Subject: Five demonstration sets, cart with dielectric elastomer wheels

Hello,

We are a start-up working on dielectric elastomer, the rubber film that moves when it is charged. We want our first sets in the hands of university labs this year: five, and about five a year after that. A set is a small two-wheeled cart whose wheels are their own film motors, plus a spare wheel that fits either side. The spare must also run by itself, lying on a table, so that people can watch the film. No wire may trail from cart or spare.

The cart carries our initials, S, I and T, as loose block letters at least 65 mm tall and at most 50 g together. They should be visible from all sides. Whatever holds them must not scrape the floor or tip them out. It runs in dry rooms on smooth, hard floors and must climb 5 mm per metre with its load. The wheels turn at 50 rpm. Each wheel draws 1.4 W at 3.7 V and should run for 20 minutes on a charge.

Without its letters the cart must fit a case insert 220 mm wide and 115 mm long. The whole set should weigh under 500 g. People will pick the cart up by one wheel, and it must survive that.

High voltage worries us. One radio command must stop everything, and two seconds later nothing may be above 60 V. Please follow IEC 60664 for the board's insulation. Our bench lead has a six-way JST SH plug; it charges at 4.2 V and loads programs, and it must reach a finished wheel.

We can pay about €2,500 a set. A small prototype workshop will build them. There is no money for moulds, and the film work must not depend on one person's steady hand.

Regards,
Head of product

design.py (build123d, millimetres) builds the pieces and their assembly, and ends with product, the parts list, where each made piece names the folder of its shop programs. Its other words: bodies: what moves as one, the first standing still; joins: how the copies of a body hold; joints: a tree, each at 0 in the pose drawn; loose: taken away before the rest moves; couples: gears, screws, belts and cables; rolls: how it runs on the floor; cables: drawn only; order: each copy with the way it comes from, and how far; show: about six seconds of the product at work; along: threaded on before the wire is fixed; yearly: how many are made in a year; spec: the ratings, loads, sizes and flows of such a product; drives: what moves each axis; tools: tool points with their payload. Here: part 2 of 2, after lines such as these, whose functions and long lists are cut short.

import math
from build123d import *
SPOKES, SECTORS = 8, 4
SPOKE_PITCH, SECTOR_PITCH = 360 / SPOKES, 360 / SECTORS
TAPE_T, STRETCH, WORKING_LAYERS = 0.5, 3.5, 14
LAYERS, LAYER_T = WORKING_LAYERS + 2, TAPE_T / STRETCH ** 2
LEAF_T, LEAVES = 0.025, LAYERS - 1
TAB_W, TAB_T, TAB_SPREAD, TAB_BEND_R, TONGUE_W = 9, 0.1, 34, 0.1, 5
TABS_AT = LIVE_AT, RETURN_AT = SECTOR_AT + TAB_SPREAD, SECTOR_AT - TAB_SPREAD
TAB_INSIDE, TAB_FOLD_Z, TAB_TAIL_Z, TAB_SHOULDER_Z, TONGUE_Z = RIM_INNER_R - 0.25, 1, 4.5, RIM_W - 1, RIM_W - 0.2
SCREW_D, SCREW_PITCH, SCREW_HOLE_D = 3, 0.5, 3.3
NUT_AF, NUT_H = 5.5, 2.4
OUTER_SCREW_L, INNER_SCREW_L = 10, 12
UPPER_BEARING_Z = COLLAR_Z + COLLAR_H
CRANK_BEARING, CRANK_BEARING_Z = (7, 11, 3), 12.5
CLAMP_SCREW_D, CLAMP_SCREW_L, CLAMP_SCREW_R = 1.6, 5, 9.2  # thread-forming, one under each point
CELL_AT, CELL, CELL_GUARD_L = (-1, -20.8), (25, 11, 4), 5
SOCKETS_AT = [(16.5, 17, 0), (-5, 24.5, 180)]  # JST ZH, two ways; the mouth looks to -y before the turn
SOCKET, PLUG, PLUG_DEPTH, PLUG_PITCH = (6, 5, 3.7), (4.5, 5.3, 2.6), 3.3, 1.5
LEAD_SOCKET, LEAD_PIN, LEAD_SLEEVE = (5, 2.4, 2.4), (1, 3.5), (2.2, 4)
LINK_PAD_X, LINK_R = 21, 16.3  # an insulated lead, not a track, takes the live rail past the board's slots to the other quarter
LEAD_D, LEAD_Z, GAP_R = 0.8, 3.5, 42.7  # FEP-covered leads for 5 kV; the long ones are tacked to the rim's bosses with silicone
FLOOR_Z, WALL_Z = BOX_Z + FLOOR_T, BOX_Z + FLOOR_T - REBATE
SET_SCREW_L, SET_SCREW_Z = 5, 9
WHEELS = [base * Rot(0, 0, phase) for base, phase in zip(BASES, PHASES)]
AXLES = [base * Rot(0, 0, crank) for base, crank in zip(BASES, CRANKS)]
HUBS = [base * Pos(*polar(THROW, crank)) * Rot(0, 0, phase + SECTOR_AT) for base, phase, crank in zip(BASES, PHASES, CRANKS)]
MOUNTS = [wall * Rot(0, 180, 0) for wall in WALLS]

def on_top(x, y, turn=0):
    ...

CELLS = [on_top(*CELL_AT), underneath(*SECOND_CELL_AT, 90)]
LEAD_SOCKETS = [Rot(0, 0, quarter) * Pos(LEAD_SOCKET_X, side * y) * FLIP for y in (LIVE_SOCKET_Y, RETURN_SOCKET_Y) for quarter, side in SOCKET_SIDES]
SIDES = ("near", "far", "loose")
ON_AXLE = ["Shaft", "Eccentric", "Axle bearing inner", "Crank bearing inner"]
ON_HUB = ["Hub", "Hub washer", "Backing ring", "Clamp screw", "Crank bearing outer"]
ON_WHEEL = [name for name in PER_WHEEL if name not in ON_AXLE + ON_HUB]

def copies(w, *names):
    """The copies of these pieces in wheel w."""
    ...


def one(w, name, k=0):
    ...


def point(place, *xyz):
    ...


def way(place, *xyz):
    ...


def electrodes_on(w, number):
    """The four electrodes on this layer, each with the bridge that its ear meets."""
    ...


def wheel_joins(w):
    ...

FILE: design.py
def wheel_steps(w):
    up, down, side = way(WHEELS[w], 0, 0, 1), way(WHEELS[w], 0, 0, -1), SIDES[w]
    put = lambda names, source, travel=35: {"put": names, "from": source, "travel": travel}
    moved = lambda names, *legs: {"put": names, "path": [[length * v for v in heading] for length, heading in legs]}
    of = lambda *names: copies(w, *names)
    layers = of("Film")
    lay = lambda k: [[one(w, "Edge ring", k), one(w, "Hub washer", k)], list(electrodes_on(w, k + 1)), [layers[k + 1]]]
    bearing = lambda k: [one(w, "Axle bearing outer", k), one(w, "Axle bearing inner", k)]
    return [
        {"group": f"{side} axle", "steps": [
            {"put": of("Carrier")}, put(bearing(1), down), put(of("Collar"), down), put(of("Shaft"), down), put(bearing(0), down),
            put(of("Shim"), down), put(of("Eccentric"), up)]},
        {"group": f"{side} hub", "steps": [{"put": of("Hub")}, put(of("Crank bearing outer", "Crank bearing inner"), up)]},
        # The leads are soldered to the tabs before these go on. Rim and backing ring stand in a centring jig while the stack is laid;
        # each layer comes stretched under a liner, which is peeled off once the layer sticks to the ring and the washer below it.
        # The hub is clamped at the centre; only the eccentric draws it aside.
        {"group": f"{side} motor", "steps": [
            {"put": of("Rim")}, put(of("Live tab", "Return tab"), down, 20),
            put(layers[:1], up, 5), put(of("Backing ring"), down, 15),
            *[put(names, up, 5) for k in range(LEAVES) for names in lay(k)],
            put([f"@{side} hub"], up, 15), put(of("Clamp screw"), down, 15),
            {"put": of("Carbon bridge"), "in_place": "poured"}, put(of("Tyre"), up, 15), {"put": of("Tab potting"), "in_place": "poured"},
            put(of("Guard ring"), up, 15), put(of("Guard"), up, 15)]},
        {"group": f"{side} wheel", "steps": [
            {"put": of("Board")},
            put(of("Transistor", "Switch", "Service socket", "Lead socket", "Fine trim weight") + [one(w, "Cell", 1)], down),
            put(of("Controller socket", "Converter", "Cell socket", "Trim weight") + [one(w, "Cell", 0)], up), put(of("Controller"), up),
            *[moved([plug], (4, way(WHEELS[w] * on_top(*at), 0, -1, 0)), (20, up)) for plug, at in zip(of("Cell plug"), SOCKETS_AT)],
            put([f"@{side} axle"], up), put(of("Inner screw"), up), put(of("Spoke"), down), put(of("Nut"), down),
            put([f"@{side} motor"], up, 45), put(of("Outer screw"), down),
            *[moved([plug], (LEAD_PIN[1] + 0.5, way(WHEELS[w] * place, 1, 0, 0)), (15, down)) for plug, place in zip(of("Lead plug"), LEAD_SOCKETS)]]},
    ]


def wheel_cables(w):
    body, wheel = f"{SIDES[w]} wheel", WHEELS[w]
    at = lambda place, xyz, heading: [body, point(wheel * place, *xyz), way(wheel * place, *heading)]
    lead = lambda colour, *through: {"d": LEAD_D, "finish": f"{colour} rubber", "through": list(through)}
    on_plug = lambda place: at(place, (LEAD_SOCKET[0] / 2 + LEAD_SLEEVE[1], 0, LEAD_SOCKET[2] / 2), (1, 0, 0))
    on_tab = lambda angle: at(Rot(0, 0, angle), (TAB_INSIDE - TAB_T, 0, LEAD_Z), (1, 0, 0))
    leads = []
    for colour, places, first_tab, z in (("red", LEAD_SOCKETS[:SECTORS], LIVE_AT, 3), ("black", LEAD_SOCKETS[SECTORS:], RETURN_AT + SECTOR_PITCH, 4.5)):
        for k, place in enumerate(places):
            start, tab = math.degrees(math.atan2(place.position.Y, place.position.X)) % 360, first_tab + k * SECTOR_PITCH
            turn = 1 if tab > start else -1
            detour = [at(Rot(0, 0, angle), (GAP_R, 0, z), (0, turn, 0)) for angle in range(round(start + 9 * turn), round(tab - 6 * turn), 10 * turn)]
            leads.append(lead(colour, on_plug(place), *detour, on_tab(tab)))
    over = -LEAD_D / 2 - 0.1
    link = [at(Rot(0, 0, angle), (LINK_R, 0, over), (0, 1, 0)) for angle in range(30, 151, 15)]
    leads.append(lead("red", at(Pos(), (LINK_PAD_X, 0, over), (-1, 0, 0)), *link, at(Pos(), (-LINK_PAD_X, 0, over), (-1, 0, 0))))
    for colour, s in (("red", -1), ("black", 1)):  # pin 1 of a cell socket, the plus, lies toward its -x
        off = s * PLUG_PITCH / 2
        leaves = [at(place, (CELL[0] / 2, -off, 1.5), (1, 0, 0)) for place in CELLS]
        enters = [at(on_top(*place), (off, PLUG_DEPTH - SOCKET[1] / 2 - PLUG[1], SOCKET[2] / 2), (0, 1, 0)) for place in SOCKETS_AT]
        round_the_edge = [((-17.5 + off, 37, -2.4), (-0.3, 1, 0)), ((-17.5 + off, 39.5, 1), (0, 0, 1)), ((-14 + off, 36.5, 5), (0.8, -1, 0))]
        leads += [lead(colour, leaves[0], at(Pos(), (18.5 + off, -10, 4.5), (0, 1, 0)), enters[0]),
                  lead(colour, leaves[1], *[at(Pos(), *spot) for spot in round_the_edge], enters[1])]
    return leads


def made(folder, material, finish, **more):
    return {"folder": folder, "material": material, "finish": finish, **more}


def bought(name, finish, grams, **more):
    return {"bought": name, "finish": finish, "grams": grams, **more}


def clear_m3(name, grams, male, length):
    thread = {"male": male, "d": SCREW_D, "pitch": SCREW_PITCH, "from": [0, 0, 0], "to": [0, 0, -length if male else length]}
    return bought(f"polycarbonate {name}", "clear", grams, material="PC", threads=[thread])


# 2.3 kV across a layer of 41 um (56 V/um) presses with 132 kPa; on 21 mm of hub, at 1 mm of throw, a working layer gives 0.113 mN m at best
# and 0.098 on the mean, at full speed. Each of the sixteen layers loses 0.035 in being worked round the orbit: 0.81 are left, and 1.02 at best.
# On a hard floor about 0.15 goes in rolling and bearings; unbalance and the tyre's run-out, under 0.1 together, come and go in each turn.
# At the worst angle 0.56 is spare, which takes the loaded cart up 6 mm a metre; on cloth, which asks 0.9, it does not run steadily.
SECTOR_SECONDS, LAYER_MEAN, LAYER_PEAK, LAYER_LOSS = 0.3, 0.098e-3, 0.113e-3, 0.035e-3
DRIVE = {"rated": WORKING_LAYERS * LAYER_MEAN - LAYERS * LAYER_LOSS, "peak": WORKING_LAYERS * LAYER_PEAK - LAYERS * LAYER_LOSS,
         "speed": SECTOR_PITCH / SECTOR_SECONDS, "brake": False}
AXLE_WAY, UPRIGHT, RUN = [0, 1, 0], [0, 0, 1], 160

product = {
    "name": "Untethered dielectric elastomer wheel cart",
    "yearly": 5,
    "pieces": {
        "Floor": made("floor", "acrylic", "clear"),
        "End panel": made("end_panel", "acrylic", "clear"),
        "Side panel": made("side_panel", "acrylic", "clear"),
        "Axle mount": made("axle_mount", "acrylic", "clear"),
        "Rim": made("rim", "ABS", "#c4141e plastic"),
        # The layers are drawn at rest; on the crank, hub and washers hold their middle 1 mm aside
        "Film": made("film", "rubber", "clear"),
        "Edge ring": made("edge_ring", "PET", "clear", flexible=True),
        "Hub washer": made("hub_washer", "PET", "clear", flexible=True),
        "Tyre": made("tyre", "PC", "#c8c0a8 clear"),
        "Guard ring": made("guard_ring", "acrylic", "clear"),
        "Guard": made("guard", "PC", "clear"),
        "Live electrode": made("electrode", "fabric", "#eeeeee clear"),
        "Return electrode": made("electrode", "fabric", "#eeeeee clear"),
        "Live tab": made("tab", "copper", "copper", flexible=True, set=True),
        "Return tab": made("tab", "copper", "copper", flexible=True, set=True),
        "Tab potting": bought("clear soft polyurethane potting compound, thixotropic, 20 kV/mm", "clear", 0.62, material="rubber"),
        "Carbon bridge": bought("conductive carbon paste in acrylic elastomer", "#484040 plastic", 0.004, material="rubber"),
        "Spoke": made("spoke", "ABS", "white plastic"),
        "Carrier": made("carrier", "ABS", "black plastic"),
        "Hub": made("hub", "ABS", "white plastic"),
        "Backing ring": made("backing_ring", "ABS", "black plastic"),
        "Eccentric": made("eccentric", "ABS", "#e01820 plastic"),
        "Shaft": made("shaft", "stainless steel 420", "stainless steel"),
        "Collar": made("collar", "brass C360", "brass"),
        "Shim": made("shim", "stainless steel 304", "stainless steel"),
        "Board": made("board", "FR4", "#8a6228 plastic"),
        "Letter S": made("letter_s", "ABS", "black plastic"),
        "Letter I": made("letter_i", "ABS", "black plastic"),
        "Letter T": made("letter_t", "ABS", "black plastic"),
        "Letter seat": bought("closed-cell EVA foam sheet 5 mm, 100 kg/m3, cut to drawing", "white rubber", 3.6, material="rubber"),
        "Outer screw": clear_m3(f"socket cap screw M3 x {OUTER_SCREW_L}", 0.15, True, OUTER_SCREW_L),
        "Inner screw": clear_m3(f"socket cap screw M3 x {INNER_SCREW_L}", 0.17, True, INNER_SCREW_L),
        "Nut": clear_m3("hexagon nut M3", 0.05, False, NUT_H),
        "Set screw": {"bought": f"ISO4026 M3x{SET_SCREW_L}"},  # with a nylon locking patch
        "Clamp screw": {"bought": f"TAPPING {CLAMP_SCREW_D}x{CLAMP_SCREW_L}"},
        "Axle bearing inner": bought("ball bearing MR93 3 x 9 x 2.5, open, oiled", "steel", 0.08),
        "Axle bearing outer": bought("ball bearing MR93 3 x 9 x 2.5, open, oiled", "steel", 0.5),
        "Crank bearing inner": bought("ball bearing MR117ZZ 7 x 11 x 3", "steel", 0.22),
        "Crank bearing outer": bought("ball bearing MR117ZZ 7 x 11 x 3", "steel", 0.55),
        # The grams of these units are estimates; the trim weights are matched to each built wheel.
        "Controller": bought("radio microcontroller module TWELITE DIP 3.3 V", "black plastic", 3.6),
        "Controller socket": bought("connector socket DIP-28, 600 mil, low profile, surface-mount", "black plastic", 1.3),
        "Converter": bought("high-voltage converter EMCO AGH40P-5, 5 V to 4 kV, 1.5 W", "#9c1c30 plastic", 3.8),
        "Transistor": bought("MOSFET IXTT02N450HV 4.5 kV 0.2 A", "black plastic", 4),
        "Cell": bought("lithium-polymer cell 401125, 3.7 V 80 mAh, 5 C, with protection board", "aluminium", 2.3),
        "Cell socket": bought("connector JST S2B-ZR-SM4A 1 A", "black plastic", 0.15),
        "Cell plug": bought("connector plug JST ZHR-2 1 A", "black plastic", 0.06),
        "Service socket": bought("connector JST SM06B-SRSS-TB 1 A", "black plastic", 0.13),
        "Lead socket": bought("connector socket for a 1 mm pin, single-pole, sleeved for 3 kV", "black plastic", 0.08),
        "Lead plug": bought("connector plug with a 1 mm crimp pin, single-pole, sleeved for 3 kV", "black plastic", 0.06),
        "Switch": bought("slide switch, changeover, surface-mount, 6 V 0.5 A", "black plastic", 0.3),
        "Trim weight": bought("solder Sn96.5Ag3Cu0.5", "tin", 0.6),
        "Fine trim weight": bought("solder Sn96.5Ag3Cu0.5, a smaller lump", "tin", 0.34),
    },
    "bodies": {
        "box": ["Floor-1"],
        **{f"{SIDES[w]} wheel": copies(w, *ON_WHEEL) for w in range(3)},
        "loose axle": copies(2, *ON_AXLE),
        **{f"{SIDES[w]} hub": copies(w, *ON_HUB) for w in range(3)},
    },
    "joins": [
        *[[f"{panel} panel-{k}", "Floor-1", "glue"] for panel in ("End", "Side") for k in (1, 2)],
        *[[f"Side panel-{j}", f"End panel-{k}", "glue"] for j in (1, 2) for k in (1, 2)],
        *[[f"Axle mount-{k}", f"Side panel-{k}", "glue"] for k in (1, 2)],
        ["Letter seat-1", "Floor-1", "glue"],
        *[[f"Letter {letter}-1", "Floor-1", "rests"] for letter in "SIT"],
        *[[f"Letter {letter}-1", "Letter seat-1", "press"] for letter in "SIT"],
        ["Letter S-1", "Side panel-2", "rests"],
        *[join for w in range(3) for join in wheel_joins(w)],
    ],
    "joints": [
        *[{"name": f"{SIDES[w]} wheel", "type": "hinge", "on": "box", "moves": f"{SIDES[w]} wheel", "at": point(AXLES[w], 0, 0, UPPER_BEARING_Z), "axis": AXLE_WAY} for w in (0, 1)],
        # No guide joins the third wheel to the cart: it lies on the floor, and stays there when the cart rolls off
        {"name": "loose wheel", "type": "slide", "loose": True, "on": "box", "moves": "loose wheel", "at": point(WHEELS[2], 0, 0, 0), "axis": [-1, 0, 0], "range": [0, RUN]},
        {"name": "loose axle", "type": "hinge", "on": "loose wheel", "moves": "loose axle", "at": point(AXLES[2], 0, 0, UPPER_BEARING_Z), "axis": UPRIGHT},
        *[{"name": f"{SIDES[w]} crank", "type": "hinge", "on": on, "moves": f"{SIDES[w]} hub", "at": point(HUBS[w], 0, 0, CRANK_BEARING_Z), "axis": axis}
          for w, (on, axis) in enumerate([("box", AXLE_WAY), ("box", AXLE_WAY), ("loose axle", UPRIGHT)])],
    ],
    # Hub and backing ring are screwed together on the stack. That clamp links two bodies, so it stands here and not under joins:
    # the film keeps the hub at the rim's angle while it runs round its orbit. There are no teeth
    "couples": [{"follows": f"{SIDES[w]} crank", "drive": drive, "ratio": ratio, "between": [one(w, "Hub"), one(w, "Film", -1)]}
                for w, (drive, ratio) in enumerate([("near wheel", 1), ("far wheel", 1), ("loose axle", -1)])],
    # The two wheels step their sectors in opposite orders, so that the cart runs straight.
    # The film is the motor: a charged sector slackens, and the others pull hub and bearing against the eccentric
    "drives": [{"joint": joint, "by": [one(w, "Eccentric"), one(w, "Film")], **DRIVE} for w, joint in enumerate(["near wheel", "far wheel", "loose axle"])],
    "rolls": {"along": [1, 0, 0], "wheels": [["near wheel", "Tyre-1"], ["far wheel", "Tyre-2"]]},
    "tools": [{"on": "Floor-1", "at": [0, 0, FLOOR_Z], "payload_kg": 0.05}],
    # Each wheel is a circuit of its own, and all of it turns with the rim, so no lead twists.
    # 3.7 V, 0.38 A: two protected cells in parallel (0.8 A at most), red to pin 1 and black to pin 2 of J1 and J2, then fuse F1 (0.75 A) and switch SW1.
    #   One way SW1 feeds the wheel; the other way it cuts all, and joins the cells to pins 1 and 2 of the keyed socket J3 for a 4.2 V lithium charger.
    # 3.3 V, 25 mA: regulator U2 to controller U1, whose four outputs light the gate couplers U4 to U7; a fifth enables the converter through RV1.
    #   Its serial port, program and reset pins go to pins 3 to 6 of J3.
    # 2.3 kV, 0.17 mA: converter U3 (rated 0.375 mA at 4 kV, and 0.216 mA at this voltage), set by RV1, to sockets P1 and P7, and by the red link from W1 to W2 to P3 and P5;
    #   a red lead from each to a live tab.
    # Returns: a black lead from each return tab to P2, P4, P6 or P8, on the drain of Q1 to Q4. There is no brake, encoder or fan.
    # Stop: one radio command, or a lost link, disables the converters of both wheels, so no hand goes to a live or turning wheel.
    #   Outer layers, tyre, potting, sleeves and coat insulate all that is live.
    "cables": [cable for w in range(3) for cable in wheel_cables(w)],
    "order": [
        *[step for w in range(3) for step in wheel_steps(w)],
        *[{"group": f"{SIDES[w]} wall", "steps": [{"put": [f"Side panel-{w + 1}"]}, {"put": [f"Axle mount-{w + 1}"], "from": way(MOUNTS[w], 0, 0, 1), "travel": 10}]} for w in (0, 1)],
        {"put": ["Floor-1"]},
        {"put": ["End panel-1", "End panel-2"], "from": UPRIGHT, "travel": 10},
        *[{"put": [f"@{SIDES[w]} wall"], "from": way(MOUNTS[w], 0, 0, 1), "travel": 10} for w in (0, 1)],
        *[{"put": [f"@{SIDES[w]} wheel"], "from": way(MOUNTS[w], 0, 0, 1), "travel": 25} for w in (0, 1)],
        {"put": ["Set screw-1", "Set screw-2"], "from": UPRIGHT, "travel": 60},
        {"put": ["Letter seat-1"], "from": UPRIGHT, "travel": 80},
        *[{"put": [f"Letter {letter}-1"], "from": UPRIGHT, "travel": 80} for letter in "IST"],
        {"put": ["@loose wheel"], "from": UPRIGHT, "travel": 40},
    ],
    "show": [{"move": {"roll": RUN, "loose wheel": RUN, "loose axle": 1080}, "seconds": 7}],
    "spec": {"grams": 468, "volts": 3.7, "watts": 1.4},  # volts and watts of one wheel
}
